**Hand-over note: self-steering patrol boat**

I visited a small firm that sells harbour police and fisheries agencies a boat that patrols by itself, or with one person aboard. They order boats singly, each for a named customer with different mission gear, and expect 24 a year.

**What they need**
- An 8 m planing hull with one 220 kW petrol outboard, which their customers already service. It has a 30 inch leg and four 12 mm bolts: pairs 327 and 251 mm apart, in rows 203 mm apart. Supply is 12 V.
- Mission gear of 450 kg, up to 1,900 x 1,150 x 550 mm, craned in, closed over and fixed with M10 bolts at any point along its length.
- 35 knots loaded, and 250 nautical miles at 25 knots with a tenth of the fuel left.
- A tall person can stand upright at the helm under cover and take over at any time.
- A look-out all round by day and night, also for three hours with the engine off.
- If the link, the computer or the helmsman is lost, propulsion stops without relying on software.
- People walk on the whole foredeck: 4 kPa.

**Limits**
- Towed on public roads: 2.55 m wide at most, and 3.2 m from keel to top with the whip aerial off. Dry mass is 2,000 kg at most.
- The sheds are 10 m long.
- It lives in salt water and is run onto shingle.
- Fuel system to ISO 10088, ventilation to ISO 11105, ignition protection to ISO 8846.

**Money**
About 130,000 euros ex works without sensors and mission gear. Tooling for the whole series must stay under 30,000 euros.

**Our side**
We are a mid-sized boat and vehicle works with machining, moulding, fabrication, joinery, printing and paint shops. Foundries, laminators, extruders, rubber firms and marine wholesalers are within a day's drive.

# The design

## What the sea and the road ask

I design the bottom for 40 knots, since the boat runs light without mission gear, and take 57 kPa of slamming pressure there. The sides get 5 kPa, half a metre of water. Loaded mass is 1,800 kg dry + 354 kg of petrol (478 L x 0.74) + 450 kg = about 2,600 kg.

Thrust at 40 knots is about 0.65 x 220 kW / 20.6 m/s = 6.9 kN.

## Hull and layout

| Choice | Option | Outcome |
|---|---|---|
| Hull | Glass laminate | Plug and moulds for hull and deck would use up the tooling money, and each new deck opening means rework |
| | Steel, 3 mm | 23.6 kg/m² against 12.8 for 4.76 mm aluminium; on some 28 m² of sides and deck alone that adds 0.3 t and breaks the 2,000 kg limit |
| | **Welded aluminium plate** | Chosen: no moulds, and a changed deck is a changed cutting file |
| Helm | Amidships | Its footwell would cut hold and tank in two |
| | **Far aft** | Chosen: one long hold ahead of it |
| Helmsman | Standing on deck | Puts the pod's top about 3.8 m above the keel |
| | **In a sunken footwell** | Chosen: top at about 2.93 m |

The footwell's sole lies 475 mm above the keel and the roof's underside at 2,430 mm, which leaves 1,955 mm of headroom. The price is a sole at about the loaded waterline, so the well has its own pump besides flap scuppers.

## A bottom that takes 40 knots

Deadrise is 22° aft. Each plate is a straight run followed by arcs along one ruling, so it can be rolled. The bottom is 6.35 mm, sides and deck 4.76 mm. A 9.53 mm keel bar stands about 8 mm proud of the plating and meets the shingle first.

Aft, the widest clear panel lies between girder and outer stiffener: 275 / cos 22° = 297 mm. Its stress is 0.057 x 297² / (2 x 6.35²) = 62 MPa, against about 90 MPa typical yield beside a weld in 5052, of which only 65 is guaranteed. Forward, as far as the collision bulkhead, panels would reach 360 mm, for which the same sum gives 92 MPa. So the outer stiffeners run on through the fore bay until they meet the chine. Ahead of that bulkhead keel and chine would lie up to 600 mm apart, so the inner stiffeners go on there, again to the chine; they are 120 mm high, because the plating is steep. Both leave panels of at most about 330 mm and 0.057 x 330² / (2 x 6.35²) = 77 MPa. That exceeds the guaranteed 65, and aft little is left, so the bottom plates have to change to 5083, which yields at about 125 MPa beside a weld. Only the triangle at the very bow starts 400 mm wide, for which the same sum gives 0.057 x 400² / (2 x 6.35²) = 113 MPa. That sum is made for long panels, and this one closes to a point within 500 mm; the curve of the plate helps too, but I count it as a weak spot, which needs a short stiffener down its middle.

## Getting mission gear in and the tank out

The flush cover is 2,240 x 1,400 mm and leaves 2,140 x 1,300 mm clear. Two strut channels, 928 mm apart and 2,100 mm long, take M10 channel nuts anywhere. They stand over caps welded to the girders, so the load squeezes the sole but does not bend it. At 5 g, 22 kN on 22 M8 screws averages 1 kN each. From channel to the lowest cover rib there are 631 mm.

The cover's ribs are 6.35 mm thick, 70 mm deep and 450 mm apart. At 4 kPa one carries 1.8 N/mm x 1,300² / 8 = 380 N m, or about 70 MPa in the rib alone.

The 478 L tank lies under the gear. It rests on rubber, held by chocks and two ties. Sole and channels unbolt, and the tank lifts out through the same opening. A green wire bonds it to the hull.

## Holding and moving the engine

A 19.05 mm pad backs the 12.7 mm transom and runs 50 mm past the heels of the engine's clamps. The two inner stern stiffeners end in knees welded to transom, pad and well floor, which lead thrust into the bottom.

- **Tilt** (the engine's own cylinder): thrust asks 6.9 kN x 1.04 m = 7.2 kN m, and the engine's weight about 0.9 more. The 80 mm bore at 170 bar on a 110 mm arm gives 9.4 kN m, rated 8.4 after losses. At lower speeds thrust rises; then check valves hold, and trimming may have to wait.
- **Steering**: an electric roller-screw actuator rides on a shaft ahead of the engine. Hydraulics would add a pump, oil and valves for the computer to command. The 203 mm tiller needs a 203 mm stroke for ±30°. A motor torque of 3.2 N m on a 2.54 mm lead gives 7.9 kN before friction; the axis is rated 1.0 kN m, peak 1.5. The engine's demand must be measured.
- **Propeller**: 220 kW at 3,200 rpm is 656 N m.
- **Interceptors**: 750 N rated, against about 400 N of guide friction.

The tiller swings in an arc while the actuator runs straight, so a bronze block slides in a slotted stainless plate.

## Seeing and stopping

Radar and cameras sit in a plastic pod, because metal would blind the radar. Inside the hold, a stainless cabinet on rubber mounts carries computer and stop board.

Stop button, lanyard switch and stop radio lie in series with one relay, which also needs the computer's heartbeat. When it drops, the drives' contactor opens and the engine's run line falls. At manual, the mode key stands in for heartbeat and radio. Wheel and throttle command the drives directly.

With the engine off, the converter draws 8.6 A / 0.9 = 9.6 A, helm and instruments 4 A and the lights 0.6 A; half of the 100 Ah house battery lasts 3.5 hours.

## How the pieces are made

| Pieces | Material | Process, and what it asks |
|---|---|---|
| Shell, deck, frames, tank | 5052-H32 plate, few gauges; bottom plates to change to 5083 | Laser, rolls, brake, welding; frames slot over the longitudinals and locate them |
| Legs, channels, lugs, ties | 6061-T6 sections | Sawn, drilled; standard sizes |
| Grab rails | 6061-T4 tube | Bent |
| Steering arms | 6061-T6 | Milled, anodised |
| Steering rod, spacers, sleeve, pivot plate | 316 | Turned or milled |
| Slide block | Phosphor bronze | Milled |
| Cabinet | 316 sheet | Laser, brake, welding |
| Hardtop, pedestal, pod | ASA sheet | Vacuum-formed on cheap tools; 8 to 12° draft |
| Panes | Acrylic | Laser |
| Gaskets | EPDM sponge or solid rubber | Laser |

Engine, actuator, interceptors, sensors, pumps, helm and deck fittings are bought.

## Leads, hoses and air

Roof cables climb inside the front legs. Engine leads run aft to starboard and the fuel feed to port. Rigging hose, steering cable, fuel hose and trim lead hang in free loops, long enough for full tilt at either lock.

ISO 11105 asks about 13,000 mm² each way for the 7.1 m³ hold, hence 130 mm duct (13,270 mm²). The blower moves 550 m³/h; its four-minute purge changes the air five times before the batteries connect.

## Build and service

Keel, bottom and stiffeners come first, then frames, girders, sides and transom; then soles, deck and console. After painting, the tank goes down through the bay and the electrics through the cockpit's doorway. Glazing, roof gear, engine and steering follow. Screwed panels reach the fore bay, hold and stern wings.

## Check against the brief

- **Hull 8 m, shed 10 m:** met, about 8 m without the engine, 8.9 m with the engine down and about 9.5 m with it fully tilted.
- **Width 2.55 m:** met as drawn, 2.53 m over the rub rails; the 20 mm left must take the welding's tolerance, so each hull has to be measured.
- **Height 3.2 m:** met, about 2.93 m.
- **Dry mass 2,000 kg:** estimated at 1,800 kg; to be weighed.
- **Engine, pattern, 12 V:** met; holes 327 and 251 mm apart in rows 203 mm apart, a transom 762 mm high for the 30 inch leg, and 12 V on every supply rail.
- **Mission gear:** size met, with 2,140 x 1,300 x 631 mm clear for 1,900 x 1,150 x 550; M10 fixing met, as the channels are 2,100 mm long; 450 kg to be proof-loaded.
- **35 knots:** to be tested.
- **Range:** to be tested; 430 usable litres allow 1.72 L per mile.
- **Helm:** headroom met, 1,955 mm for a man of 1,900 in 30 mm soles; taking over under way is to be tested.
- **All-round look-out:** closed by sum. The side cameras look square abeam, though the pod's flanks face 10° further ahead; square to the flanks, about 5° would stay blind on each quarter. With 95° each, and the same taken for the stern camera, they overlap by 5° at each corner (4 x 95° = 380°). Whether the slanting windows clip the view has to be tried.
- **Three hours' watch:** 3.5 by sum, before the stop radio and the coils of contactor and isolator, whose draw has to be added; to be tested.
- **Stop without software:** to be tested.
- **Deck 4 kPa:** about 70 MPa in the cover's ribs, whose unwelded edge yields at 160; carlings, half beams and bow deck have to be worked out, and the rest to be tested.
- **Salt and shingle:** anodes and keel bar are fitted; to be tested.
- **ISO 10088 and 8846:** designed to both; to be tested.
- **ISO 11105:** missed for still air. The blower's motor and struts leave about 10,000 mm², and the intake hose's wall eats a 2% margin. It needs a larger duct. One of 150 mm would leave 17,670 - 2,830 for the motor - 540 for the struts = 14,300 mm², less what the standing impeller covers. But at 3.5 diameters its hose bends on a radius of 525 mm, and the leg outboard from the elbow has 475 mm. The run, the hoods and the girder's opening have to be laid out anew.
- **Price and tooling:** not costed. Plate without moulds, formed plastic and stock sections serve both. Quotes, and the yard's hours for 24 boats a year, are needed before release.

Other weak spots: at peak push and full lock the actuator's shaft, held 490 mm apart, sees 8.5 kN x 112 mm x 226 / 490 = 440 N m, about 205 MPa on 28 mm, which is the yield of annealed 316; its supplier must prove a stronger bar. The foam lifts about 430 kg, too little to float a swamped boat alone. The brief doesn't ask for that, and the trade asks it of small or open boats, not of a decked one of 8 m; the manual has to warn that she can sink when flooded.

The larger duct, the 5083 bottom and the bow's extra stiffener are not in the model yet; they and the steering shaft's proof come before release.

design.py (build123d, millimetres) builds the pieces and their assembly, and ends with product, the parts list, where each made piece names the folder of its shop programs. Its other words: bodies: what moves as one, the first standing still; joins: how the copies of a body hold; joints: a tree, each at 0 in the pose drawn; stops: copies that meet at the end of a range; loops: pins that close a linkage; couples: gears, screws, belts and cables; cables: drawn only; order: each copy with the way it comes from, and how far; show: about six seconds of the product at work; stands: false if it is held, hung or bolted down; carries: the load of its use; yearly: how many are made in a year; spec: the ratings, loads, sizes and flows of such a product; drives: what moves each axis; tools: tool points with their payload; balances: it walks, flies, swims or balances; unit: two parts of one bought reducer or screw. Part 1 of 6:

FILE: design.py
"""Autonomous centre-console patrol boat, 8 m, with one 220 kW outboard.

The hull's frame: x aft, y to starboard, z up; the origin is on the keel line, under the top of the transom.
"""
import functools
import math

from build123d import *


def sin(angle):
    return math.sin(math.radians(angle))


def cos(angle):
    return math.cos(math.radians(angle))


def tan(angle):
    return math.tan(math.radians(angle))


def corners(x, y):
    return [(i * x, j * y) for i in (-1, 1) for j in (-1, 1)]


def ring_of(radius, count):
    return [(radius * sin(360 * k / count), radius * cos(360 * k / count)) for k in range(count)]


def station(x):
    """A plane across the boat, facing aft."""
    return Plane.YZ.offset(x)


def buttock(y):
    """An upright plane along the boat, facing to port."""
    return Plane.XZ.offset(-y)


def level(x, y, z):
    return Plane(origin=(x, y, z), x_dir=(1, 0, 0), z_dir=(0, 0, 1))


def spot(plane, u, v, turn=0):
    """A plane in the given one, with its origin at u, v."""
    return Plane(plane.location * Pos(u, v) * Rot(0, 0, turn))


SIDES = (-1, 1)  # port, starboard
FAR = 12000
SKEG_DEPTH = 400  # the skeg's tip under the keel line
CLEARANCE = {3: 3.4, 4: 4.5, 5: 5.5, 6: 6.6, 8: 9, 10: 11, 12: 13, 16: 17}
PILOT = 3.8  # for 4.8 tapping screws
TAPPING_HOLE = 5.3
SLOT_PLAY, STOCK_OVER = 0.2, 0.5  # the notches for keel and bottom stiffeners have room outboard for plate that is rolled thick

# ---- Hull lines: the inside of the plating. Each skin is a straight run and a chain of (radius, angle), drawn out along one ruling
THIN, PLATE, THICK, HEAVY = 3.42, 4.76, 6.35, 9.53
TRANSOM_T, ENGINE_PAD_T = 12.7, 19.05
LAND = 20  # flat between two rolled arcs
HALF_BEAM, HALF_BEAM_Z = 1220, 1300
SIDE_RAKE, FLARE = 34, 10
SIDE_RUN, SIDE_ARCS = 3230, [(13000, 5), (3000, 20), (5200, 40)]
DEADRISE, BOTTOM_SWEEP = 22, 50
BOTTOM_RUN, BOTTOM_ARCS = 2230, [(16000, 5), (3300, 10), (2260, 55)]
CHINE_Z, CHINE_RUN, CHINE_ARCS = 400, 2700, [(21000, 7), (21000, 10)]
STRAKE_Z, STRAKE_RUN, STRAKE_ARCS = 255, 3400, [(18000, 14)]
STRAKE_Y, STRAKE_PLAN_RUN, STRAKE_PLAN_ARCS = 690, 4000, [(11000, 7), (6100, 19)]
STRAKE_ENDS = (-6800, -2950)
CROWN = [(-8100, 1408), (-6400, 1440), (-4600, 1458), (-1050, 1362), (50, 872)]
CROWN_FLAT, CAMBER_R = 500, 6500
TRANSOM_HEIGHT, TRANSOM_RAKE = 762, 12  # for a 30 inch leg
BOTTOM_BUTT, KEEL_BUTTS, SIDE_BUTTS, DECK_BUTT = -4000, (-5900, -4100), (-5600, -2800), -3000
SIDE_RULING = Vector(-tan(SIDE_RAKE), -tan(FLARE), 1).normalized()
BOTTOM_RULING = Vector(tan(BOTTOM_SWEEP), -1, tan(DEADRISE)).normalized()
ACROSS, UPRIGHT = Vector(0, 1, 0), Vector(0, 0, 1)
TRANSOM = Plane(origin=(0, 0, TRANSOM_HEIGHT), x_dir=ACROSS, z_dir=(cos(TRANSOM_RAKE), 0, -sin(TRANSOM_RAKE)))
RUB_RAIL_H, RUB_RAIL_W, RUB_RAIL_DROP, RUB_RAIL_FOOT, RUB_RAIL_SCREWS = 50, 26, 17, 5, 22  # its screws are sunk in it

# ---- Framing
KEEL_PROUD, KEEL_INSIDE = 12, 70
COLLISION_X, HOLD_X, COCKPIT_X, SPLASH_X = -6400, -4600, -1500, -720
FRAME_X = (-5500, -3800, -3000, -2200)
FRAME_WEB, BEAM_DEPTH, FRAME_CORNER = 120, 110, 80
KNEE_L, KNEE_H, KNEE_TOE = 200, 120, 12  # under the half beams
SOLE_Z, FORE_FLOOR_Z, COCKPIT_Z, WELL_FLOOR_Z, SPLASH_TOP = 660, 780, 470, 600, 950  # the helmsman has 1955 of headroom
GIRDER_Y, LAP_DEPTH, LIGHTENING_D = 440, 220, 160
STIFFENER_Y, INNER_STIFFENER_Y, STIFFENER_H, LOW_STIFFENER_H = 720, 220, 75, 65  # for slamming at 40 knots: but for the triangle at the very bow no panel is wider than 330, and 57 kPa give 52 MPa in a stiffener
OUTER_FORE_END, PEAK_END, PEAK_STIFFENER_H = -5850, -7150, 120  # where they meet the chine; the bow's steep plating asks for a higher strip
DECK_STIFFENER_Y, DECK_STIFFENER_H = 250, 60
STRINGER_Z, STRINGER_W = 1000, 50
LIMBER_D, LIMBER_Y, DRAIN_AHEAD = 30, 60, 180
SOLE_HALF, SOLE_SEAM_Y, SOLE_AIR_GAP = 950, 486, 35
RAIL_Y, RAIL_X, RAIL_L = 464, -3500, 2100
RAIL_W, RAIL_WALL, RAIL_SLOT, RAIL_LIP = 41.3, 2.7, 22.2, 7.1  # 41 x 41 strut channel, for M10 channel nuts
RAIL_PITCH, CAP_W, CAP_T, BAY_L = 200, 63.5, 12.7, FRAME_X[2] - FRAME_X[1] - PLATE
RAIL_BOLTS = [(RAIL_PITCH * k, 0) for k in range(-5, 6)]
FOAM_L, FOAM_SECTION = 780, [(0, 345), (500, 565), (500, 645), (0, 645)]
TRANSIT_D = 80
BULKHEAD_TRANSITS = [(-800, 1000), (-620, 1000), (620, 1000), (800, 1000)]
WALL_TRANSITS = [(-560, 1000), (-1100, 370), (-400, 450)]
FORE_LEADS = [(-280, 1280), (-800, 1250)]  # the bow light's cable passes collision and hold bulkhead under the beams, beside both hatches
SUMP_LEAD, BAY_DRAINS = (-400, 540), [(s * LIMBER_Y, 85) for s in SIDES]
WING_WINDOW = (760, 780, 460, 600)  # centre, width, height
DECK_PLATE_D, DECK_PLATE_SCREWS = 200, ring_of(113, 4)
DECK_PLATES = [level(-1100, 0, COCKPIT_Z + PLATE), level(-380, 0, WELL_FLOOR_Z + PLATE)]
WALL_PLATE_AT, WALL_PANEL_AT, MANHOLE_Z = (-270, 790), (-1108, 900), 1060  # the ways to the bilge outlets, and into the stern wings and the fore bay
SPLASH_SCUPPERS, SPLASH_OUTLET, SUMP_PUMP_AT = [(s * 330, 648) for s in SIDES], (-350, 780), (-810, -350)
FILTER_AT, FILTER_SCREWS = (-150, 915), [(-68, 0), (68, 0)]  # in the open engine well, on the splash bulkhead

# ---- Transom fittings, in the transom's plane
ENGINE_BOLTS = [(s * y, v) for y, v in ((163.5, -48), (125.5, -251)) for s in SIDES]  # BIA pattern: 327 and 251 apart, rows 203 apart
ENGINE_PAD_H = 400  # it runs 50 past the heel of the engine's clamps
TRANSOM_KNEE_FOOT, TRANSOM_KNEE_HEAD, KNEE_TAB_L, KNEE_TAB_GAP, BEAD_ROOM = 300, 150, 110, 1, 15  # on the inner stern stiffeners
SCUPPER_D, SCUPPER_SCREWS = 50, [(-42, 0), (42, 0)]
SCUPPERS = [spot(TRANSOM, s * 360, -138) for s in SIDES]
OUTLET_D, OUTLETS = 24, [spot(TRANSOM, s * 620, -10) for s in SIDES]
DRAIN_D, DRAIN = 20, spot(TRANSOM, 45, -725)
ANODE_BOLTS, ANODES = [(-50, 0), (50, 0)], [spot(TRANSOM, s * 320, -450) for s in SIDES]
SOUNDER_SCREWS, SOUNDER = [(-22, 20), (22, 20)], spot(TRANSOM, 300, -615)
STERN_EYES = [spot(TRANSOM, s * 980, -50, 90) for s in SIDES]
INTERCEPTOR_Y, INTERCEPTOR_W, INTERCEPTOR_H, INTERCEPTOR_STROKE, BLADE_H = 700, 450, 170, 40, 130
INTERCEPTOR_SCREWS, INTERCEPTOR_LEAD = [(u, v) for u in (-190, 190) for v in (50, 150)], (0, 150)
INTERCEPTORS = [spot(TRANSOM, s * INTERCEPTOR_Y, (INTERCEPTOR_Y * tan(DEADRISE) - TRANSOM_HEIGHT) / cos(TRANSOM_RAKE), s * DEADRISE) for s in SIDES]
LEAD_HOLE = 14

# ---- Deck fittings
CLEAT_AT = [(x, s * y) for x, y in ((-4935, 1035), (-2915, 1085)) for s in SIDES]
CLEAT_L, CLEAT_SCREWS, CLEAT_PAD, CLEAT_PAD_GAP = 220, [(-40, 0), (40, 0)], (150, 100), 0.2  # the flat pad meets the cambered deck at its edges
BOW_LIGHT_AT, BOW_LIGHT_SCREWS = (-7420, 0), [(45, -22), (45, 22)]
FILL_AT, FILL_D, FILL_SCREWS = (-2680, -1085), 52, ring_of(36, 3)
VENT_AT, VENT_D, VENT_H = (-1710, 1085), 20, 90
EYE_HALF, EYE_APEX, EYE_R, EYE_HOLE, BOW_EYE_Z = 55, 98, 32, 30, 1090
HATCH_X, HATCH_LID = -6860, (480, 500)
DOOR_LID, DOOR_V = (370, 660), 245
HATCH_LAP, HATCH_BORDER, GASKET_W, GASKET_T, GASKET_SET = 25, (45, 30), 10, 6, 4
HINGE_AXIS, HINGE_OPEN, HINGE_INSET = (-7, 10), 100, 90
HINGE_FRAME_SCREWS, HINGE_LID_SCREWS = [(-30, -20), (-30, 20)], [(42, -15), (42, 15)]
DOG_OUT = 22
PANEL, PANEL_Z = (660, 620), 1005  # the way into the hold
PANEL_RIM, PANEL_GASKET_T, PANEL_SCREWS = 45, 5, corners(302, 282) + [(0, -288), (0, 288), (-308, 0), (308, 0)]
KNOB_D, KNOB_H = 25, 12
COVER_X, COVER, COVER_CORNER, COVER_SEAM = -3400, (2240, 1400), 60, 2  # the flush cover over the payload bay
COVER_LAP, LEDGE_OUT, CARLING_H, RIB_H, RIB_PITCH = 50, 32, 100, 70, 450
COVER_SCREW_IN, COVER_SCREW_COUNT, LIFTING_HOLE = 25, (12, 8), 8  # along and across
SEAL_T, SEAL_SET = 2, 1.6  # solid rubber under the cover and the panes

# ---- Ventilation of the hold: ISO 11105 asks 13,000 mm2 each way for its 7.1 m3
DUCT_D, DUCT_WALL, DUCT_FLANGE, DUCT_SCREWS = 130, 2, (200, 150), [(-88, 0), (88, 0)]
DUCT_HOLE = DUCT_D + 2 * DUCT_WALL + 2
SUCTION_AT, ELBOW_R, DUCT_RISE, DUCT_RUN = (-250, 270), 100, 25, 575  # at the foot of the tank's bay; the duct rises outboard from there
EXHAUST_AT = (SUCTION_AT[0] - DUCT_RUN * cos(DUCT_RISE), SUCTION_AT[1] + DUCT_RUN * sin(DUCT_RISE))
GIRDER_DUCT_AT, INTAKE_AT, INTAKE_END, BLOWER_L = (-2086, 360), (960, 1170), -4300, 200
HOOD_AT, HOOD, HOOD_H, HOOD_SPIGOT, HOOD_SCREWS = [(-560, s * 800) for s in SIDES], 170, 95, 50, [(-102, 0), (102, 0)]  # exhaust and intake, on the quarters

# ---- Fuel tank of 478 litres
TANK_X, TANK_L = FRAME_X[2] + PLATE / 2, 1485
TANK_SECTION = [(-400, 595), (-400, 250), (-130, 140), (130, 140), (400, 250), (400, 595)]
TANK_HALF, TANK_TOP = TANK_SECTION[-1]
CRADLE = [(y + math.copysign(10, y), z - 6) for y, z in TANK_SECTION[1:-1]]
BEND_R, TANK_PAD_T, TANK_PAD_SET = 8, 3, 2.5
BEARER_W, BEARER_T, CUSHION_W, CUSHION_Y = 101.6, 12.7, 44.45, 368
TIE_X, TIE_W, TIE_T, TIE_L, TANK_BOLT_Y = (-3500, -2500), 44.45, 12.7, 872, 421
TANK_LUG, CHOCK, CHOCK_AT = (63.5, 34.925, 19.05), 70, (350, 480)
TAB_Y, TAB_L = (-300, -115, 115, 300), 110  # the baffles pass through the top and are welded to it from outside
NECK_AT, NECK_D, NECK_L = (-2330, -310), 38.1, 110  # for 38 mm fill hose
NECK_BORE, BEAD_D, BEAD_Z, NECK_TIP_D = 31.75, 40.5, (98, 101.5, 104), 37
BOSS_AT, BOSS = (-2330, -100), (120, 220)
SENDER_AT, SENDER_R, SENDER_ANGLES = (0, 50), 27, (0, 68, 140, -140, -68)  # SAE five-hole flange, which fits one way only
SENDER_SCREWS = [(SENDER_R * sin(angle), SENDER_R * cos(angle)) for angle in SENDER_ANGLES]
PICKUP_AT, TANK_VENT_AT = (30, -65), (-30, -65)
FUEL_TAIL, VENT_TAIL, TAIL_L = (10, 8), (16, 12), 45  # outside and bore, for 10 and 16 mm hose

# ---- Console, frame and roof
FRONT_LEG_X, FRONT_LEAN, LEG_Y, FRONT_LEG_D = -1775, 14, 455, 44.45
MID_LEG_X, MID_LEG_D = -1400, 38.1
REAR_LEG_X, REAR_LEAN, REAR_LEG_Y, REAR_LEG_D = -930, 6, 480, 50.8
TUBE_WALL, GRAB_D, GRAB_R, GRAB_GAP, GRAB_DROP = 3, 25.4, 65, 45, 815
SHOULDER_Z, ROOF_Z, CONSOLE_FOOT_X = 1885, 2430, -1240
DASH_TOP, DASH_PANEL, DASH_KNEE = 1880, [(-1420, 1880), (-1385, 1570)], (-1497, 1510)
WINDOW_MARGIN, WINDOW_SILL, PANE_LAP, PANE_T = 24, 1905, 20, 6
PANE_SCREW_OUT, PANE_HOLE, PANE_WASHER_T = 8, 6, 1.5  # the holes leave the acrylic 1 each way to grow
HELM_Y, HELM_V, HELM_D, HELM_SCREWS, WHEEL_R = 200, -65, 82, ring_of(52, 3), 175
DISPLAY_AT, DISPLAY, DISPLAY_SCREWS = (-150, -150), (240, 150), corners(131, 86)
SWITCHES_AT, SWITCHES, SWITCH_SCREWS = (-375, -160), (50, 180), [(0, -103), (0, 103)]
STOP_BUTTON_V = 58
KEYPAD_AT, KEYPAD, KEYPAD_SCREWS = (90, -255), (96, 40), [(-58, 0), (58, 0)]
THROTTLE, THROTTLE_SCREWS, THROTTLE_PIVOT, THROTTLE_SWING = level(-1510, -270, DASH_TOP), [(-68, 0), (68, 0)], 25, 35
BOARD_V, BOARD_H = (330, 640), 175  # the two back boards, up the rear legs
SEAT_W, SEAT_T, SEAT_V, SEAT_BOLT_Y = 420, 55, (-30, 1000), 140
BOLSTER_Y, BOLSTER_W, BOLSTER_BOLT_Y = -230, 400, 130
ROOF_X, ROOF, ROOF_CORNER = -1055, (1070, 1080), 130
ROOF_BEAM_X, ROOF_BEAM_L, ROOF_BEAM = (-1140, -815), 940, 38.1
SHELL_T, DRAIN_GAP = 4, 0.1  # the pedestal drains under its rim
RIM_SEAL_T, RIM_SEAL_SET = 3, 2  # under the hardtop and the pod's lid
HARDTOP_DRAFT, HARDTOP_EDGE = 8, 50
PEDESTAL_X, PEDESTAL, PEDESTAL_H, PEDESTAL_DRAFT, PEDESTAL_EDGE = -1110, (720, 460), 125, 10, 15
POD_X, POD_NOSE, POD_TAIL = -980, (-410, 200), (220, 140, 170)  # the nose's centre and radius; a tail corner's centre and radius
TUB_H, TUB_DRAFT, TUB_EDGE = 150, 10, 45
LID_H, LID_DRAFT, LID_EDGE, LID_SLOPE = 98, 12, 70, 3
PORTS = [(-320, 70, 36), (-205, 36, 56), (-115, 44, 62), (-25, 44, 62), (60, 44, 62), (150, 44, 36)]  # place, length, height
PORT_Z, PORT_CORNER, NOSE_PORT_D, POD_PANE_T = 50, 10, 48, 3
CAMERA_PORTS, WINDOW_D, STERN_CAMERA_X = PORTS[::2], 32, 275  # day, thermal and day camera
POST_AT, POST_D, POST_SPIGOT_D, POST_THREAD, POST_CORE = corners(110, 90), 25.4, 16, 20, 25
LUG_W, LUG_ALONG, LUG_Y, LUG_SCREW_Z = 24, 35, 100, 13  # the lid's fastening
POD_LEAD_AT, POD_LEAD_D = (-220, 0), 24
CAMERA_PLATE_T, RADAR_FOOT_T = 3, 8
WHIP_AT, WHIP_H, RECEIVERS_AT = (-615, -425), 1010, [(-1470, 425), (-640, 425)]
MAST_D, MAST_BORE, MAST_THREAD, MAST_LEAD_D, MAST_LEAD_Z, FERRULE_L = 38.1, 14.5, 24, 20, 30, 20  # the antennas' posts
ROOF_LIGHT_AT, HORN_AT, ROOF_SCREWS = (-1450, 0), (-1450, -250), [(0, -62), (0, 62)]  # over the dash
SATCOM_AT, STOP_RADIO_AT, COMPASS_AT, ROOF_UNIT_SCREWS = (-660, -170), (-660, 170), (-980, 280), [(0, -56), (0, 56)]  # under the plastic hardtop
ROOF_TOP, HARDTOP_H = ROOF_Z + THICK, 80
POD_Z = ROOF_TOP + HARDTOP_H + PEDESTAL_H

# ---- Electrics on the equipment deck
EQUIPMENT_Z = SOLE_Z + HEAVY
BATTERY, BATTERIES = (330, 172, 215), [level(-1950, y, EQUIPMENT_Z) for y in (805, 525)]  # BCI group 31
STRAP_W, STRAP_T, STRAP_FOOT, STRAP_SCREWS, SMALL_BEND_R = 50.8, 4, 42, [(0, -118), (0, 118)], 8
BATTERY_PAD_T, BATTERY_PAD_SET = 10, 7  # sponge at its top, sides and ends takes up the case's tolerance
ISOLATORS, ISOLATOR_SCREWS = [level(x, 300, EQUIPMENT_Z) for x in (-1700, -1900)], [(0, -48), (0, 48)]
RELAY, RELAY_SCREWS = level(-2090, 300, EQUIPMENT_Z), [(0, -58), (0, 58)]
FUSE_BLOCK, FUSE_SCREWS = level(-1900, 120, EQUIPMENT_Z), [(-88, 0), (88, 0)]
BUS_BAR, BUS_SCREWS = level(-1590, 650, EQUIPMENT_Z), [(0, -88), (0, 88)]
PUMP_FUSES, SWITCHING = level(-2100, 110, EQUIPMENT_Z), spot(level(-1590, -330, EQUIPMENT_Z), 0, 0, 90)
FOOT_T, BILGE_HOLE_AT, BILGE_HOLE_D = 6, (-1640, -640), 70
PUMP_X, PUMP_SCREWS, PUMP_HAND_HOLE = (-1610, -1100), [(0, -41), (0, 41)], (170, 220)
CABINET, CABINET_H, CABINET_T, CABINET_LID_T, CABINET_RIM, CABINET_FLANGE = 400, 200, 1.9, 1.52, 14, 20
MOUNT_AT, MOUNT_H = corners(150, 150), 30
CABINET_FLOOR = level(-1900, -380, EQUIPMENT_Z + MOUNT_H)
CABINET_SCREWS, CABINET_GASKET_T, CABINET_LAND_T = corners(210, 210) + corners(210, 70) + corners(70, 210), 3.2, 2.28
CHASSIS, GLANDS = 340, [(-160 + 40 * k, 110) for k in range(9)] + [(140, 150), (-140, 150)]
COMPUTER_AT, COMPUTER, COMPUTER_SCREWS = (0, -90), (210, 140, 70), corners(115, 45)
CONVERTER_AT, CONVERTER, CONVERTER_SCREWS = (-125, 55), (70, 100, 40), [(0, -58), (0, 58)]
GATEWAY_AT, GATEWAY, GATEWAY_SCREWS = (125, 55), (70, 100, 30), [(0, -58), (0, 58)]
BOARD_AT, BOARD, BOARD_SCREWS, BOARD_T, SPACER_H = (0, 55), (100, 70), corners(45, 30), 1.6, 10
BOARD_PLUGS, PLUG_H = [(-32, -27), (32, 27), (32, -27), (-32, 27)], 7.6  # supply, stop loop, heartbeat, contactor

# ---- Outboard and steering
TILT_AXIS, TILT_RANGE, TILT_TUBE_HALF = Vector(-20, 0, 880), (-4, 70), 195
STEER_X, STEER_LOCK, TILLER = 170, 30, 203
CRANK_X, PROP_Z, PROP_X, PROP_R, PROP_PITCH, GEAR_RATIO = 320, -160, 645, 195, 480, 1.75
RAM_FOOT, RAM_HEAD = Vector(15, 0, 450), Vector(85, 0, 840)
RAM_BORE, RAM_ROD, RAM_PIN, CHEEK_Y = 80, 32, 25, (48, 82)
COWL = [(1130, -120, 690, 265), (1215, -127, 716, 280), (1300, -126, 738, 290), (1385, -117, 753, 295), (1470, -101, 761, 294), (1550, -78, 758, 287), (1630, -40, 728, 270), (1700, 20, 662, 232),
        (1748, 105, 568, 173), (1773, 200, 464, 102), (1781, 285, 375, 36)]  # z, front, back, half width
PAN = [(1030, 80, 672, 232), (1075, -112, 686, 257), COWL[0]]
LEG = [(230, 215, 600, 62), (430, 228, 630, 88), (630, 228, 645, 112), (830, 228, 655, 152), (1034, 228, 660, 200)]
STRUT = [(-130, 165, 540, 24), (0, 175, 545, 28), (110, 195, 575, 42), LEG[0]]
ACTUATOR_AXIS, ACTUATOR_HALF, ACTUATOR_PAD = Vector(-100, 0, 925), 125, 56
ROD_D, TILT_TUBE_BORE, ARM_Y, ARM_T, ARM_R = 15.875, 16, 245, 25.4, 24  # 5/8 inch rod in an ABYC P-17 tilt tube
TILLER_THREAD, TILLER_PITCH, TILLER_BOLT_L, TILLER_SHANK = 9.525, 25.4 / 24, 63.5, 20  # the tiller's hole is tapped 3/8-24 UNF
RIGGING_AT, FUEL_INLET_AT = Vector(-135, 70, 1085), Vector(-135, -70, 1085)
ROD_THREAD, SHAFT_THREAD, SHAFT_D, SCREW_LEAD = 22, 28, 28, 2.54
PIVOT_BOLTS, PIVOT_BASE, PIVOT_TIP, PIVOT_T = corners(12.5, 85), (31, 104), (140, 42), 11
SLOT_W, SLOT_R, SLEEVE_D, SLEEVE_FLANGE, BLOCK_FLANGE = 32, 7, 20, (42, 4), (44, 3)


# ================================================================ The hull's lines


def block(x=(-FAR, FAR), y=(-FAR, FAR), z=(-FAR, FAR)):
    return Solid.make_box(x[1] - x[0], y[1] - y[0], z[1] - z[0], Plane(origin=(x[0], y[0], z[0])))


def slice_of(solid, plane):
    """The section of a solid, as a face in the plane's own coordinates."""
    return plane.to_local_coords(max((solid & Face.make_rect(2 * FAR, 2 * FAR, plane)).faces(), key=lambda face: face.area))


def ruled(origin, ruling, inward, run, arcs, grow=0):
    """All that lies inward of a skin that runs forward from the origin and then curves inward."""
    ahead = (Vector(-1, 0, 0) + ruling * ruling.X).normalized()
    plane = Plane(origin, x_dir=ahead, z_dir=ruling if ruling.cross(ahead).dot(inward) > 0 else -ruling)
    with BuildPart() as p:
        with BuildSketch(plane):
            with BuildLine():
                edge = first = Line((-2500, -grow), (run, -grow))
                for radius, angle in arcs:
                    edge = JernArc(edge @ 1, edge % 1, radius + grow, angle)
                    edge = Line(edge @ 1, edge @ 1 + (edge % 1) * LAND)
                Polyline(edge @ 1, ((edge @ 1).X, FAR / 2), (-2500, FAR / 2), first @ 0)
            make_face()
        extrude(amount=FAR, both=True)
    return p.part


def crown_plane(k):
    """Square to the k-th straight of the deck's crown."""
    (x0, z0), (x1, z1) = CROWN[k:k + 2]
    return Plane(origin=(x0, 0, z0), x_dir=ACROSS, z_dir=(x1 - x0, 0, z1 - z0))


def on_deck(x, y):
    """The plane that touches the deck's top at x, y."""
    crown = crown_plane(sum(x > knuckle for knuckle, _ in CROWN[1:-1]))
    turn = math.copysign(math.degrees(math.asin(max(abs(y) - CROWN_FLAT, 0) / CAMBER_R)), y)
    normal = crown.y_dir * cos(turn) + crown.x_dir * sin(turn)
    under = crown.from_local_coords((y, -CAMBER_R * (1 - cos(turn)), (x - crown.origin.X) / crown.z_dir.X))
    return Plane(under + normal * PLATE, x_dir=crown.z_dir, z_dir=normal)


def under_camber(k, rise=0):
    """All that lies under the k-th straight of the deck, or under a parallel so far above it."""
    with BuildPart() as p:
        with BuildSketch(crown_plane(k)):
            with BuildLine():
                port, starboard = (JernArc((s * CROWN_FLAT, rise), (s, 0), CAMBER_R + rise, -s * 9) for s in SIDES)
                Line(port @ 0, starboard @ 0)
                Polyline(port @ 1, ((port @ 1).X, -FAR), ((starboard @ 1).X, -FAR), starboard @ 1)
            make_face()
        extrude(amount=FAR, both=True)
    return p.part


@functools.cache
def under_deck():
    """All that lies under the cambered deck and ahead of the transom."""
    room = block((-8400, 100), (-1400, 1400), (-100, 1600)).split(TRANSOM.offset(-TRANSOM_T), Keep.BOTTOM)
    for k in range(len(CROWN) - 1):
        room = room & under_camber(k)
    return room


@functools.cache
def topsides():
    return ruled((0, -HALF_BEAM, HALF_BEAM_Z), SIDE_RULING, ACROSS, SIDE_RUN, SIDE_ARCS) & under_deck()


@functools.cache
def inside():
    """The room inside the plating."""
    above_chine = ruled((0, 0, CHINE_Z), ACROSS, UPRIGHT, CHINE_RUN, CHINE_ARCS)
    bottom = ruled((0, 0, 0), BOTTOM_RULING, UPRIGHT, BOTTOM_RUN, BOTTOM_ARCS) & under_deck()
    port = block(y=(-FAR, 0))
    half = (topsides() & port & above_chine) + ((bottom & port) - above_chine)
    return half + half.mirror(Plane.XZ)


@functools.cache
def strake_room():
    """The wedge between the port strake and the bottom."""
    floor = ruled((0, 0, STRAKE_Z), ACROSS, UPRIGHT, STRAKE_RUN, STRAKE_ARCS)
    wall = ruled((0, -STRAKE_Y, 0), UPRIGHT, ACROSS, STRAKE_PLAN_RUN, STRAKE_PLAN_ARCS)
    return (block(STRAKE_ENDS, (-1000, 0), (0, 1000)) & floor & wall) - ruled((0, 0, 0), BOTTOM_RULING, UPRIGHT, BOTTOM_RUN, BOTTOM_ARCS, THICK)


def skin(solid, ruling, outward):
    """The faces of a solid that are drawn out along this ruling and look that way."""
    along = [face for face in solid.faces() if abs(face.normal_at().dot(ruling)) < 1e-4]
    return Shell([face for face in along if face.normal_at().dot(Vector(outward)) > 0.3])


def plating(surface, thickness, *cuts):
    """A rolled plate with square edges; it meets its neighbours corner to corner, for the weld."""
    with BuildPart() as p:
        add(Solid.thicken(surface, thickness))
        if cuts:
            add([Solid.extrude(plane.offset(-3 * thickness) * face, plane.z_dir * 6 * thickness) for plane, outline in cuts for face in outline.faces()], mode=Mode.SUBTRACT)
    return p.part


def port_length(fore=-FAR, aft=FAR):
    return inside() & block((fore, aft), (-FAR, -HEAVY / 2))


def mirrored(part):
    with BuildPart() as p:
        add(part)
        mirror(about=Plane.XZ, mode=Mode.REPLACE)
    return p.part


def holes(points, d):
    with BuildSketch() as s:
        with Locations(*points):
            Circle(d / 2)
    return s.sketch


def rounded(width, height, radius):
    with BuildSketch() as s:
        RectangleRounded(width, height, radius)
    return s.sketch


def span(u, v):
    """A rectangle from one limit to the other, each way."""
    return Face(Wire.make_polygon([(u[0], v[0]), (u[1], v[0]), (u[1], v[1]), (u[0], v[1])]))


# ================================================================ Shell and deck


def make_port_bottom_fore():
    return plating(skin(port_length(aft=BOTTOM_BUTT), BOTTOM_RULING, (-1, -1, -1)), THICK)


def make_port_bottom_aft():
    return plating(skin(port_length(fore=BOTTOM_BUTT), BOTTOM_RULING, (-1, -1, -1)), THICK)


def make_port_chine_fore():
    return plating(skin(port_length(aft=BOTTOM_BUTT), ACROSS, (0, 0, -1)), -THICK)


def make_port_chine_aft():
    return plating(skin(port_length(fore=BOTTOM_BUTT), ACROSS, (0, 0, -1)), -THICK)


@functools.cache
def sheer_line():
    """The port side plating's faces, and the line in which they meet the deck."""
    sides = skin(topsides() & block(y=(-FAR, 80)), SIDE_RULING, (0, -1, 0)).faces()
    rim = [edge for face in sides for edge in face.edges()]
    return sides, Wire([edge for edge in rim if all((edge @ t).Z > HALF_BEAM_Z and (edge @ t).X < CROWN[3][0] + 1 and abs(on_deck((edge @ t).X, (edge @ t).Y).to_local_coords(edge @ t).Z + PLATE) < 0.1 for t in (0.1, 0.9))])


@functools.cache
def on_sheer(share, side=-1):
    """The plane that touches the plating under the rub rail's middle, at this share of its length."""
    sides, sheer = sheer_line()
    point, way = sheer @ share, sheer % share
    out = min(sides, key=lambda face: face.distance_to(point)).normal_at(point)
    down = out.cross(way) * math.copysign(1, -out.cross(way).Z)
    origin, way, out = (Vector(v.X, -side * v.Y, v.Z) for v in (point + out * PLATE + down * RUB_RAIL_DROP, way, out))
    return Plane(origin, x_dir=way, z_dir=out)


def rub_rail_seats(side):
    return [on_sheer((k + 0.5) / RUB_RAIL_SCREWS, side) for k in range(RUB_RAIL_SCREWS)]


def side_plate(fore=-FAR, aft=FAR):
    return plating(skin(port_length(fore, aft), SIDE_RULING, (0, -1, 0)), PLATE, *[(seat, holes([(0, 0)], PILOT)) for seat in rub_rail_seats(-1) if fore < seat.origin.X < aft])


def make_port_side_fore():
    return side_plate(aft=SIDE_BUTTS[0])


def make_port_side_middle():
    return side_plate(*SIDE_BUTTS)


def make_port_side_aft():
    return side_plate(fore=SIDE_BUTTS[1])


def make_port_strake_flat():
    return plating(skin(strake_room(), ACROSS, (0, 0, -1)), PLATE)


def make_port_strake_edge():
    return plating(skin(strake_room(), UPRIGHT, (0, -1, 0)), PLATE)


HOODS = [on_deck(*at) for at in HOOD_AT]


def make_port_quarter_deck():
    return plating(skin(inside() & block(y=(-FAR, -GIRDER_Y)), crown_plane(3).z_dir, UPRIGHT), PLATE, (HOODS[0], holes([(0, 0)], DUCT_HOLE) + holes(HOOD_SCREWS, PILOT)))


def make_starboard_bottom_fore():
    return mirrored(make_port_bottom_fore())


def make_starboard_bottom_aft():
    return mirrored(make_port_bottom_aft())


def make_starboard_chine_fore():
    return mirrored(make_port_chine_fore())


def make_starboard_chine_aft():
    return mirrored(make_port_chine_aft())


def make_starboard_side_fore():
    return mirrored(make_port_side_fore())


def make_starboard_side_middle():
    return mirrored(make_port_side_middle())


def make_starboard_side_aft():
    return mirrored(make_port_side_aft())


def make_starboard_strake_flat():
    return mirrored(make_port_strake_flat())


def make_starboard_strake_edge():
    return mirrored(make_port_strake_edge())


def make_starboard_quarter_deck():
    return mirrored(make_port_quarter_deck())


HATCH = on_deck(HATCH_X, 0).offset(HEAVY)
CLEATS = [on_deck(*at) for at in CLEAT_AT]
BOW_LIGHT, FILL, VENT = on_deck(*BOW_LIGHT_AT), on_deck(*FILL_AT), on_deck(*VENT_AT)
CONSOLE_DECK = on_deck(FRONT_LEG_X, 0)
DECK_LEAD_AT = (-1640, 0)  # under the dash
COVER_SEAT = on_deck(COVER_X, 0)


def over_bay(inset):
    """A prism through the hull, so far inside the cover's edge."""
    return Solid.extrude(COVER_SEAT.offset(100) * rounded(COVER[0] - 2 * inset, COVER[1] - 2 * inset, COVER_CORNER - inset).face(), COVER_SEAT.z_dir * -2 * HALF_BEAM_Z)


def make_bow_deck():
    return plating(skin(inside(), crown_plane(0).z_dir, UPRIGHT), PLATE, (HATCH.offset(-HEAVY), hatch_opening(HATCH_LID)),
                   (BOW_LIGHT, holes(BOW_LIGHT_SCREWS, PILOT)), (BOW_LIGHT, holes([(0, 0)], LEAD_HOLE)))


def make_fore_deck():
    return plating(skin(inside(), crown_plane(1).z_dir, UPRIGHT), PLATE, *[(plane, holes(CLEAT_SCREWS, CLEARANCE[10])) for plane in CLEATS[:2]])


def make_middle_deck():
    return plating(skin((inside() & block((-FAR, DECK_BUTT))) - over_bay(-COVER_SEAM), crown_plane(2).z_dir, UPRIGHT), PLATE)


def make_after_deck():
    room = (inside() & block((DECK_BUTT, FAR))) - block((COCKPIT_X + PLATE, FAR), (-GIRDER_Y, GIRDER_Y)) - over_bay(-COVER_SEAM)
    return plating(skin(room, crown_plane(2).z_dir, UPRIGHT), PLATE, *[(plane, holes(CLEAT_SCREWS, CLEARANCE[10])) for plane in CLEATS[2:]],
                   (FILL, holes([(0, 0)], FILL_D)), (FILL, holes(FILL_SCREWS, PILOT)), (VENT, holes([(0, 0)], VENT_D)),
                   (CONSOLE_DECK, holes([(0, s * LEG_Y) for s in SIDES], FRONT_LEG_D - 3 * TUBE_WALL)), (on_deck(*DECK_LEAD_AT), holes([(0, 0)], TRANSIT_D)))


def cover_screws():
    """Evenly spaced round the cover, clear of its corners."""
    (long, wide), (count_along, count_across) = [size - 2 * COVER_SCREW_IN for size in COVER], COVER_SCREW_COUNT
    rows = [(((k + 0.5) / count_along - 0.5) * long, s * wide / 2) for s in SIDES for k in range(count_along)]
    ends = [(s * long / 2, ((k + 0.5) / count_across - 0.5) * wide) for s in SIDES for k in range(count_across)]
    return [on_cover(u, v) for u, v in rows + ends]


def on_cover(u, v):
    return on_deck(COVER_X + u * COVER_SEAT.x_dir.X, v)


def cambered(region, rise, thickness, d, *cuts):
    """A plate with the deck's camber, whose underside lies so far above the deck's, with a hole for each of the cover's screws."""
    return plating(skin(under_camber(2, rise) & region, COVER_SEAT.x_dir, UPRIGHT), thickness, *[(seat, holes([(0, 0)], d)) for seat in cover_screws()], *cuts)


def make_cover_ledge():
    """The forward half of the frame that the cover lies on; it is welded to the deck from below."""
    return cambered(split(over_bay(-LEDGE_OUT) - over_bay(COVER_LAP), Plane(COVER_SEAT.origin, z_dir=-COVER_SEAT.x_dir)), -HEAVY, HEAVY, 6)


def make_cover_gasket():
    return cambered(over_bay(0) - over_bay(COVER_LAP), 0, SEAL_T, CLEARANCE[6])


def make_payload_cover():
    """A tapped hole over the gasket at each corner takes a lifting eye."""
    lifting = corners(*[size / 2 - COVER_SCREW_IN - 10 for size in COVER])
    return cambered(over_bay(0), SEAL_SET, PLATE, CLEARANCE[6], *[(on_cover(u, v), holes([(0, 0)], LIFTING_HOLE)) for u, v in lifting])


RIBS = [Plane(COVER_SEAT.from_local_coords((RIB_PITCH * (k - 1.5) - THICK / 2, 0, -PLATE)), x_dir=ACROSS, z_dir=COVER_SEAT.x_dir) for k in range(4)]


def make_cover_rib():
    half = COVER[1] / 2 - COVER_LAP - 8
    with BuildPart() as p:
        with BuildSketch():
            add(slice_of(under_camber(2, SEAL_SET), RIBS[0]))
            Polygon(*[(s * y, z) for s in SIDES for y, z in ((half, 10), (half, -RIB_H / 2), (half - RIB_H, -RIB_H))[::-s]], align=None, mode=Mode.INTERSECT)
        extrude(amount=THICK)
    return p.part


def in_transom(plane, points):
    """Points of a fitting, in the transom's plane."""
    return [tuple(TRANSOM.to_local_coords(plane.from_local_coords(point)))[:2] for point in points]


def make_transom():
    with BuildPart() as p:
        with BuildSketch():
            add(slice_of(inside(), TRANSOM.offset(-TRANSOM_T)))
            add(span((-GIRDER_Y, GIRDER_Y), (0, FAR)), mode=Mode.SUBTRACT)
            add(holes(ENGINE_BOLTS, CLEARANCE[12]), mode=Mode.SUBTRACT)
            for planes, points, d in ((SCUPPERS, [(0, 0)], SCUPPER_D), (SCUPPERS, SCUPPER_SCREWS, 6), (OUTLETS, [(0, 0)], OUTLET_D), ([DRAIN], [(0, 0)], DRAIN_D),
                                      (ANODES, ANODE_BOLTS, 8), ([SOUNDER], SOUNDER_SCREWS, 6), ([SOUNDER], [(0, 0)], LEAD_HOLE),
                                      (INTERCEPTORS, INTERCEPTOR_SCREWS, 8), (INTERCEPTORS, [INTERCEPTOR_LEAD], LEAD_HOLE)):
                add(holes([at for plane in planes for at in in_transom(plane, points)], d), mode=Mode.SUBTRACT)
        extrude(amount=TRANSOM_T)
    return p.part


ENGINE_PAD = TRANSOM.offset(-TRANSOM_T - ENGINE_PAD_T)
WELL_END = ENGINE_PAD.origin.X + (WELL_FLOOR_Z - ENGINE_PAD.origin.Z) * tan(TRANSOM_RAKE)
KNEE_TAB_X = WELL_END - TRANSOM_KNEE_HEAD / 2


def make_engine_pad():
    with BuildPart() as p:
        with BuildSketch():
            add(span((-GIRDER_Y, GIRDER_Y), (-ENGINE_PAD_H, 0)))
            add(holes(ENGINE_BOLTS, CLEARANCE[12]), mode=Mode.SUBTRACT)
            add(holes([in_transom(plane, [(0, 0)])[0] for plane in SCUPPERS], SCUPPER_D), mode=Mode.SUBTRACT)
        extrude(amount=ENGINE_PAD_T)
    return p.part


@functools.cache
def make_port_rub_rail():
    """A D-profile off the roll, laid along the sheer and drawn against the plating by its screws."""
    sections = []
    for k in range(2 * RUB_RAIL_SCREWS + 1):
        seat = on_sheer(k / (2 * RUB_RAIL_SCREWS)).offset(-0.5)
        top, crest, bottom = (seat.from_local_coords(at) for at in ((0, RUB_RAIL_H / 2, 0), (0, 0, RUB_RAIL_W), (0, -RUB_RAIL_H / 2, 0)))
        sections.append(Wire([Edge.make_three_point_arc(top, crest, bottom), Edge.make_line(bottom, top)]))
    bore = turned((0, -3), (TAPPING_HOLE / 2, -3), (TAPPING_HOLE / 2, RUB_RAIL_FOOT), (5, RUB_RAIL_FOOT), (5, RUB_RAIL_W + 3), (0, RUB_RAIL_W + 3))
    with BuildPart() as p:
        add(Solid.make_loft(sections))
        split(bisect_by=buttock(-HEAVY / 2))
        add([seat * bore for seat in rub_rail_seats(-1)], mode=Mode.SUBTRACT)
    return p.part


def make_starboard_rub_rail():
    return mirrored(make_port_rub_rail())


# ================================================================ Framing

KEEL = buttock(HEAVY / 2)
GIRDERS = [buttock(-GIRDER_Y), buttock(GIRDER_Y + PLATE)]
STIFFENERS = [buttock(-STIFFENER_Y), buttock(STIFFENER_Y + HEAVY)]
INNER_STIFFENERS = [buttock(-INNER_STIFFENER_Y), buttock(INNER_STIFFENER_Y + HEAVY)]
CARLING_Y = COVER[1] / 2 + LEDGE_OUT + 2 * SLOT_PLAY
CARLINGS = [buttock(-CARLING_Y), buttock(CARLING_Y + PLATE)]
DECK_STIFFENERS = [buttock(-DECK_STIFFENER_Y), buttock(DECK_STIFFENER_Y + PLATE)]
STRINGERS = [level(0, 0, STRINGER_Z), Plane(origin=(0, 0, STRINGER_Z + PLATE), x_dir=(1, 0, 0), z_dir=-UPRIGHT)]
FORE_BAY, HOLD, STERN = (COLLISION_X + PLATE, HOLD_X), (HOLD_X + PLATE, COCKPIT_X), (COCKPIT_X + PLATE, FAR)


def backbone(length):
    """The bar between the two halves of the shell."""
    profile = slice_of(inside(), buttock(0))
    with BuildPart() as p:
        with BuildSketch():
            add(profile.moved(Pos(-KEEL_PROUD, -KEEL_PROUD)))
            add(span((BOTTOM_BUTT, FAR), (-KEEL_PROUD, KEEL_INSIDE)))
            add(slice_of(under_deck(), buttock(0)), mode=Mode.INTERSECT)
            add(profile.moved(Pos(KEEL_INSIDE, KEEL_INSIDE)), mode=Mode.SUBTRACT)
            add(span(length, (-FAR, FAR)), mode=Mode.INTERSECT)
        extrude(amount=HEAVY)
    return p.part.solids().sort_by(SortBy.VOLUME)[-1]


@functools.cache
def make_stem_bar():
    return backbone((-FAR, KEEL_BUTTS[0]))


@functools.cache
def make_forefoot_bar():
    return backbone(KEEL_BUTTS)


@functools.cache
def make_keel_bar():
    return backbone((KEEL_BUTTS[1], FAR))


def drains(outline):
    """A notch on the plating in each bay, so that all bilge water reaches the pumps, or in the peak the collision bulkhead."""
    places = [x - DRAIN_AHEAD for x in (*FRAME_X, COLLISION_X, HOLD_X, COCKPIT_X, SPLASH_X, -150)]
    return holes([(x, (outline & span((x, x + 1), (-FAR, FAR))).bounding_box().min.Y) for x in places], LIMBER_D)


def girder(bay, top, lightened, *ducts):
    """It laps halfway through each frame of its bay."""
    outline = slice_of(inside(), GIRDERS[0].offset(PLATE))
    notches = drains(outline)
    with BuildPart() as p:
        with BuildSketch():
            add(outline)
            add(span(bay, (0, top)), mode=Mode.INTERSECT)
            for x in FRAME_X:
                add(span((x - SLOT_PLAY / 2, x + PLATE + SLOT_PLAY / 2), (0, top - LAP_DEPTH)), mode=Mode.SUBTRACT)
            add(holes([*[(x, top - LAP_DEPTH) for x in lightened], *ducts], LIGHTENING_D), mode=Mode.SUBTRACT)
            add(notches, mode=Mode.SUBTRACT)
        extrude(amount=PLATE)
    return p.part


@functools.cache
def make_fore_girder():
    return girder(FORE_BAY, FORE_FLOOR_Z, [(FRAME_X[0] + HOLD_X) / 2])


@functools.cache
def make_hold_girder():
    return girder(HOLD, SOLE_Z, [x - 400 for x in FRAME_X[1:]] + [FRAME_X[3] + 350], GIRDER_DUCT_AT)


def make_cockpit_wall():
    outline = slice_of(inside(), GIRDERS[0].offset(PLATE))
    notches = drains(outline)
    with BuildPart() as p:
        with BuildSketch():
            add(outline)
            add(span(STERN, (0, FAR)), mode=Mode.INTERSECT)
            add(holes(WALL_TRANSITS, TRANSIT_D), mode=Mode.SUBTRACT)
            with Locations(WALL_PANEL_AT):
                add(panel_plan(PANEL_RIM, 30), mode=Mode.SUBTRACT)
            with Locations(WALL_PLATE_AT):
                Circle(DECK_PLATE_D / 2, mode=Mode.SUBTRACT)
                add(holes(DECK_PLATE_SCREWS, PILOT), mode=Mode.SUBTRACT)
            add(notches, mode=Mode.SUBTRACT)
        extrude(amount=PLATE)
    return p.part


def stiffener(plane, u, v, inward, bottom=False):
    """A strip on edge that follows the plating; those on the bottom are thicker, and notched to drain."""
    outline = slice_of(inside(), plane)
    notches = [drains(outline)] if bottom else []
    with BuildPart() as p:
        with BuildSketch():
            add(outline)
            add([outline.moved(Pos(*inward)), *notches], mode=Mode.SUBTRACT)
            add(span(u, v), mode=Mode.INTERSECT)
        extrude(amount=HEAVY if bottom else PLATE)
    return p.part


def bottom_stiffener(y, height, bay):
    top = (y + HEAVY) * tan(DEADRISE) + height - SLOT_PLAY if bay == STERN else STRINGER_Z
    return stiffener(buttock(-y - HEAVY), bay, (0, top), (0, height), bottom=True)


@functools.cache
def make_hold_stiffener():
    return bottom_stiffener(STIFFENER_Y, STIFFENER_H, HOLD)


@functools.cache
def make_stern_stiffener():
    return bottom_stiffener(STIFFENER_Y, STIFFENER_H, STERN)


@functools.cache
def make_inner_fore_stiffener():
    return bottom_stiffener(INNER_STIFFENER_Y, STIFFENER_H, FORE_BAY)


@functools.cache
def make_outer_fore_stiffener():
    """It carries the hold stiffener on until it meets the chine."""
    return bottom_stiffener(STIFFENER_Y, STIFFENER_H, (OUTER_FORE_END, HOLD_X))


@functools.cache
def make_peak_stiffener():
    """It carries the inner fore stiffener on until it meets the chine."""
    return bottom_stiffener(INNER_STIFFENER_Y, PEAK_STIFFENER_H, (PEAK_END, COLLISION_X))


@functools.cache
def make_inner_hold_stiffener():
    return bottom_stiffener(INNER_STIFFENER_Y, LOW_STIFFENER_H, HOLD)


@functools.cache
def make_inner_stern_stiffener():
    """It ends in a knee up transom and engine pad, which leads the engine's thrust and weight into the bottom and the well's floor."""
    strip = bottom_stiffener(INNER_STIFFENER_Y, STIFFENER_H, STERN)
    heel = strip.vertices().sort_by(Axis.X)[-1]
    with BuildPart() as p:
        add(strip)
        with BuildSketch():
            Polygon((heel.X - TRANSOM_KNEE_FOOT, heel.Y), (heel.X, heel.Y), (heel.X + (WELL_FLOOR_Z - heel.Y) * tan(TRANSOM_RAKE), WELL_FLOOR_Z), (WELL_END - TRANSOM_KNEE_HEAD, WELL_FLOOR_Z), align=None)
            with Locations((KNEE_TAB_X, WELL_FLOOR_Z)):
                Rectangle(KNEE_TAB_L, 2 * PLATE)
            # The notch for the pad lets the weld along its lower edge pass
            with Locations(Pos(ENGINE_PAD.origin.X, ENGINE_PAD.origin.Z) * Rot(0, 0, -TRANSOM_RAKE)):
                Rectangle(ENGINE_PAD_T + TRANSOM_T, ENGINE_PAD_H + BEAD_ROOM, align=(Align.MIN, Align.MAX), mode=Mode.SUBTRACT)
        extrude(amount=HEAVY)
    return p.part


@functools.cache
def make_fore_stringer():
    return stiffener(STRINGERS[0], FORE_BAY, (-FAR, 0), (0, STRINGER_W))


@functools.cache
def make_hold_stringer():
    return stiffener(STRINGERS[0], HOLD, (-FAR, 0), (0, STRINGER_W))


@functools.cache
def make_fore_deck_stiffener():
    return stiffener(DECK_STIFFENERS[0], FORE_BAY, (STRINGER_Z, FAR), (0, -DECK_STIFFENER_H))


@functools.cache
def make_hold_deck_stiffener():
    return stiffener(DECK_STIFFENERS[0], (FRAME_X[3], COCKPIT_X), (STRINGER_Z, FAR), (0, -DECK_STIFFENER_H))


def make_carling():
    return stiffener(CARLINGS[0].offset(PLATE), (HOLD[0], FRAME_X[3]), (STRINGER_Z, FAR), (0, -CARLING_H))


@functools.cache
def longitudinals():
    """Each member that runs along the boat, in place, with the way its notches open."""
    members = [(KEEL, make, (0, -1)) for make in (make_stem_bar, make_forefoot_bar, make_keel_bar)]
    for k, side in enumerate(SIDES):
        members += [(GIRDERS[k], make, (0, 1)) for make in (make_fore_girder, make_hold_girder)]
        members += [(STIFFENERS[k], make, (0, -1)) for make in (make_outer_fore_stiffener, make_hold_stiffener, make_stern_stiffener)]
        members += [(INNER_STIFFENERS[k], make, (0, -1)) for make in (make_peak_stiffener, make_inner_fore_stiffener, make_inner_hold_stiffener, make_inner_stern_stiffener)]
        members += [(STRINGERS[k], make, (side, 0)) for make in (make_fore_stringer, make_hold_stringer)]
        members += [(DECK_STIFFENERS[k], make, (0, 1)) for make in (make_fore_deck_stiffener, make_hold_deck_stiffener)]
    return [(plane * make(), way) for plane, make, way in members]


@functools.cache
def hull_section(x):
    """The outline of a plate that stands across the hull at x, notched for chine flats and longitudinals."""
    outline = slice_of(inside(), station(x))
    flats = [edge.bounding_box() for edge in outline.edges() if edge.bounding_box().size.Y < 0.01 and edge.center().Y < STRINGER_Z]
    with BuildSketch() as s:
        add(outline)
        add(slice_of(under_deck(), station(x + PLATE)).moved(Pos(0, -SLOT_PLAY / 4)), mode=Mode.INTERSECT)
        for flat in flats:
            add(span((flat.min.X - 2, flat.max.X + 2), (flat.min.Y - 3, flat.min.Y + THICK + SLOT_PLAY)), mode=Mode.SUBTRACT)
        for member, (across, up) in longitudinals():
            passing = member & block((x + 0.01, x + PLATE - 0.01))
            if passing and passing.solids():
                box, play = passing.bounding_box(), SLOT_PLAY / 2
                port, starboard = (STOCK_OVER if up < 0 and side * y > 0 else 0 for side, y in zip(SIDES, (box.min.Y, box.max.Y)))
                add(span((box.min.Y - play - port + 5 * min(across, 0), box.max.Y + play + starboard + 5 * max(across, 0)), (box.min.Z - play + 8 * min(up, 0), box.max.Z + play + 5 * max(up, 0))), mode=Mode.SUBTRACT)
    return s.sketch.faces().sort_by(SortBy.AREA)[-1]

def limbers(x):
    """A drain hole each side of the keel."""
    return holes([(s * LIMBER_Y, (inside() & block((x, x + PLATE), (LIMBER_Y, LIMBER_Y + 1))).bounding_box().min.Z + LIMBER_D) for s in SIDES], LIMBER_D)


def frame_opening(x):
    floor = FORE_FLOOR_Z if x < HOLD_X else SOLE_Z
    low, high = (slice_of(inside() & block(z=(z, FAR)), station(x)).vertices().group_by(Axis.Y)[0].sort_by(Axis.X)[-1].X - FRAME_WEB for z in (floor, HALF_BEAM_Z))
    top = high + (high - low) / 2
    with BuildSketch() as s:
        Polygon((low, floor), (top, 1.5 * HALF_BEAM_Z - floor / 2), (-top, 1.5 * HALF_BEAM_Z - floor / 2), (-low, floor), align=None)
        fillet(s.vertices().group_by(Axis.Y)[0], FRAME_CORNER if x < HOLD_X else FRAME_CORNER / 4)
    return s.sketch


def frame(x, *openings, cradle=False):
    with BuildPart() as p:
        with BuildSketch():
            add(hull_section(x))
            add(frame_opening(x), mode=Mode.SUBTRACT)
            add([limbers(x), *openings], mode=Mode.SUBTRACT)
            if cradle:
                Polygon((CRADLE[0][0], SOLE_Z + 1), *CRADLE, (CRADLE[-1][0], SOLE_Z + 1), align=None, mode=Mode.SUBTRACT)
        extrude(amount=PLATE)
    return p.part


def knee(x, top):
    """It fills the corner between a beam's underside and the frame."""
    opening = frame_opening(x) & span((0, FAR), (top - KNEE_H, top))
    heel, corner = (row.sort_by(Axis.X)[-1].X for row in opening.vertices().group_by(Axis.Y))
    return Face(Wire.make_polygon([(corner - KNEE_L, top), (heel - KNEE_TOE, top - KNEE_H), (heel, top - KNEE_H), (corner, top)]))


def deck_beam(x, start=-FAR):
    """Beside the payload bay it is a half beam, from the carling outboard, with a knee down the frame."""
    underside = on_deck(x, 0).origin.Z - BEAM_DEPTH
    with BuildPart() as p:
        with BuildSketch():
            add(hull_section(x))
            add(frame_opening(x), mode=Mode.INTERSECT)
            add(span((start, FAR), (underside, FAR)), mode=Mode.INTERSECT)
            if start > 0:
                add(knee(x, underside))
        extrude(amount=PLATE)
    return p.part


def make_bow_frame():
    return frame(FRAME_X[0])


def make_hold_frame():
    return frame(FRAME_X[1], holes([(s * SUCTION_AT[0], SUCTION_AT[1]) for s in SIDES], DUCT_D))


def make_cradle_frame():
    return frame(FRAME_X[2], cradle=True)


def duct_seat(at, d, turn=0):
    """The holes for a duct's flange."""
    return Pos(*at) * Rot(0, 0, turn) * (holes([(0, 0)], d) + holes(DUCT_SCREWS, PILOT))


ELBOW_TURN = -90 - DUCT_RISE


def make_after_frame():
    """The blower sucks through it, and the second hole draws the pump's bay along."""
    return frame(FRAME_X[3], duct_seat(SUCTION_AT, DUCT_D, ELBOW_TURN), holes([(-SUCTION_AT[0], SUCTION_AT[1])], TRANSIT_D))


def make_bow_beam():
    return deck_beam(FRAME_X[0])


def make_hold_beam():
    return deck_beam(FRAME_X[1], CARLING_Y + PLATE)


def make_cradle_beam():
    return deck_beam(FRAME_X[2], CARLING_Y + PLATE)


def make_after_beam():
    return deck_beam(FRAME_X[3])


def bulkhead(x, *openings):
    with BuildPart() as p:
        with BuildSketch():
            add(hull_section(x))
            for opening in openings:
                add(opening, mode=Mode.SUBTRACT)
        extrude(amount=PLATE)
    return p.part


def make_collision_bulkhead():
    return bulkhead(COLLISION_X, holes(FORE_LEADS[:1], 16))


def make_hold_bulkhead():
    return bulkhead(HOLD_X, holes(FORE_LEADS[1:], 16), holes(BAY_DRAINS, OUTLET_D), Pos(0, MANHOLE_Z) * panel_plan(PANEL_RIM, 30))


def make_cockpit_bulkhead():
    return bulkhead(COCKPIT_X, holes(BULKHEAD_TRANSITS, TRANSIT_D), holes([SUMP_LEAD], 16), Pos(0, PANEL_Z) * panel_plan(PANEL_RIM, 30), duct_seat(EXHAUST_AT, DUCT_HOLE), holes([INTAKE_AT], DUCT_D + 10))


def make_splash_bulkhead():
    with BuildPart() as p:
        with BuildSketch():
            add(hull_section(SPLASH_X))
            add(span((-GIRDER_Y, GIRDER_Y), (-FAR, SPLASH_TOP)), mode=Mode.INTERSECT)
            add(limbers(SPLASH_X), mode=Mode.SUBTRACT)
            with Locations(*SPLASH_SCUPPERS):
                Circle(SCUPPER_D / 2, mode=Mode.SUBTRACT)
                add(holes(SCUPPER_SCREWS, 6), mode=Mode.SUBTRACT)
            add(holes([SPLASH_OUTLET], OUTLET_D), mode=Mode.SUBTRACT)
        extrude(amount=PLATE)
    return p.part


def halves(x):
    """The seats of a half frame, to port and to starboard."""
    return [Plane(origin=(x + PLATE, 0, 0), x_dir=-ACROSS, z_dir=(-1, 0, 0)), station(x)]


def make_wing_frame():
    with BuildPart() as p:
        with BuildSketch():
            add(hull_section(SPLASH_X))
            add(span((GIRDER_Y + PLATE, FAR), (-FAR, FAR)), mode=Mode.INTERSECT)
            with Locations(WING_WINDOW[:2]):
                RectangleRounded(*WING_WINDOW[2:], FRAME_CORNER, mode=Mode.SUBTRACT)
        extrude(amount=PLATE)
    return p.part


def make_payload_sole():
    """It comes out with the rails. Air goes down to the tank at its fore edge, and the tank's fittings lie open aft of it."""
    with BuildPart() as p:
        with BuildSketch():
            add(span((HOLD[0] + SOLE_AIR_GAP, RAIL_X + RAIL_L / 2), (1 - SOLE_SEAM_Y, SOLE_SEAM_Y - 1)))
            add(holes([(RAIL_X + u, s * RAIL_Y) for u, _ in RAIL_BOLTS for s in SIDES], CLEARANCE[8]), mode=Mode.SUBTRACT)
        extrude(amount=PLATE)
    return p.part


SIDE_SOLES = [level((HOLD[0] + FRAME_X[3] + 3) / 2, s * (SOLE_SEAM_Y + 1 + SOLE_HALF) / 2, SOLE_Z) for s in SIDES]


def make_side_sole():
    with BuildPart() as p:
        with BuildSketch():
            Rectangle(FRAME_X[3] + 1 - HOLD[0], SOLE_HALF - SOLE_SEAM_Y - 1)
        extrude(amount=PLATE)
    return p.part


CAP_Y = GIRDER_Y + PLATE + CAP_W / 2
CAPS = [Plane(origin=(x - BAY_L / 2, s * CAP_Y, SOLE_Z - CAP_T * (1 - s) / 2), x_dir=(1, 0, 0), z_dir=UPRIGHT * -s) for s in SIDES for x in FRAME_X[1:]]


def make_rail_cap():
    """It is welded to the girder and to a frame at each end, and takes the rail's screws."""
    with BuildPart() as p:
        with BuildSketch():
            Rectangle(BAY_L, CAP_W)
            with Locations((-PLATE / 2, CAP_Y - RAIL_Y)):
                with GridLocations(RAIL_PITCH, 0, 4, 1):
                    Circle(8 / 2, mode=Mode.SUBTRACT)
        extrude(amount=CAP_T)
    return p.part
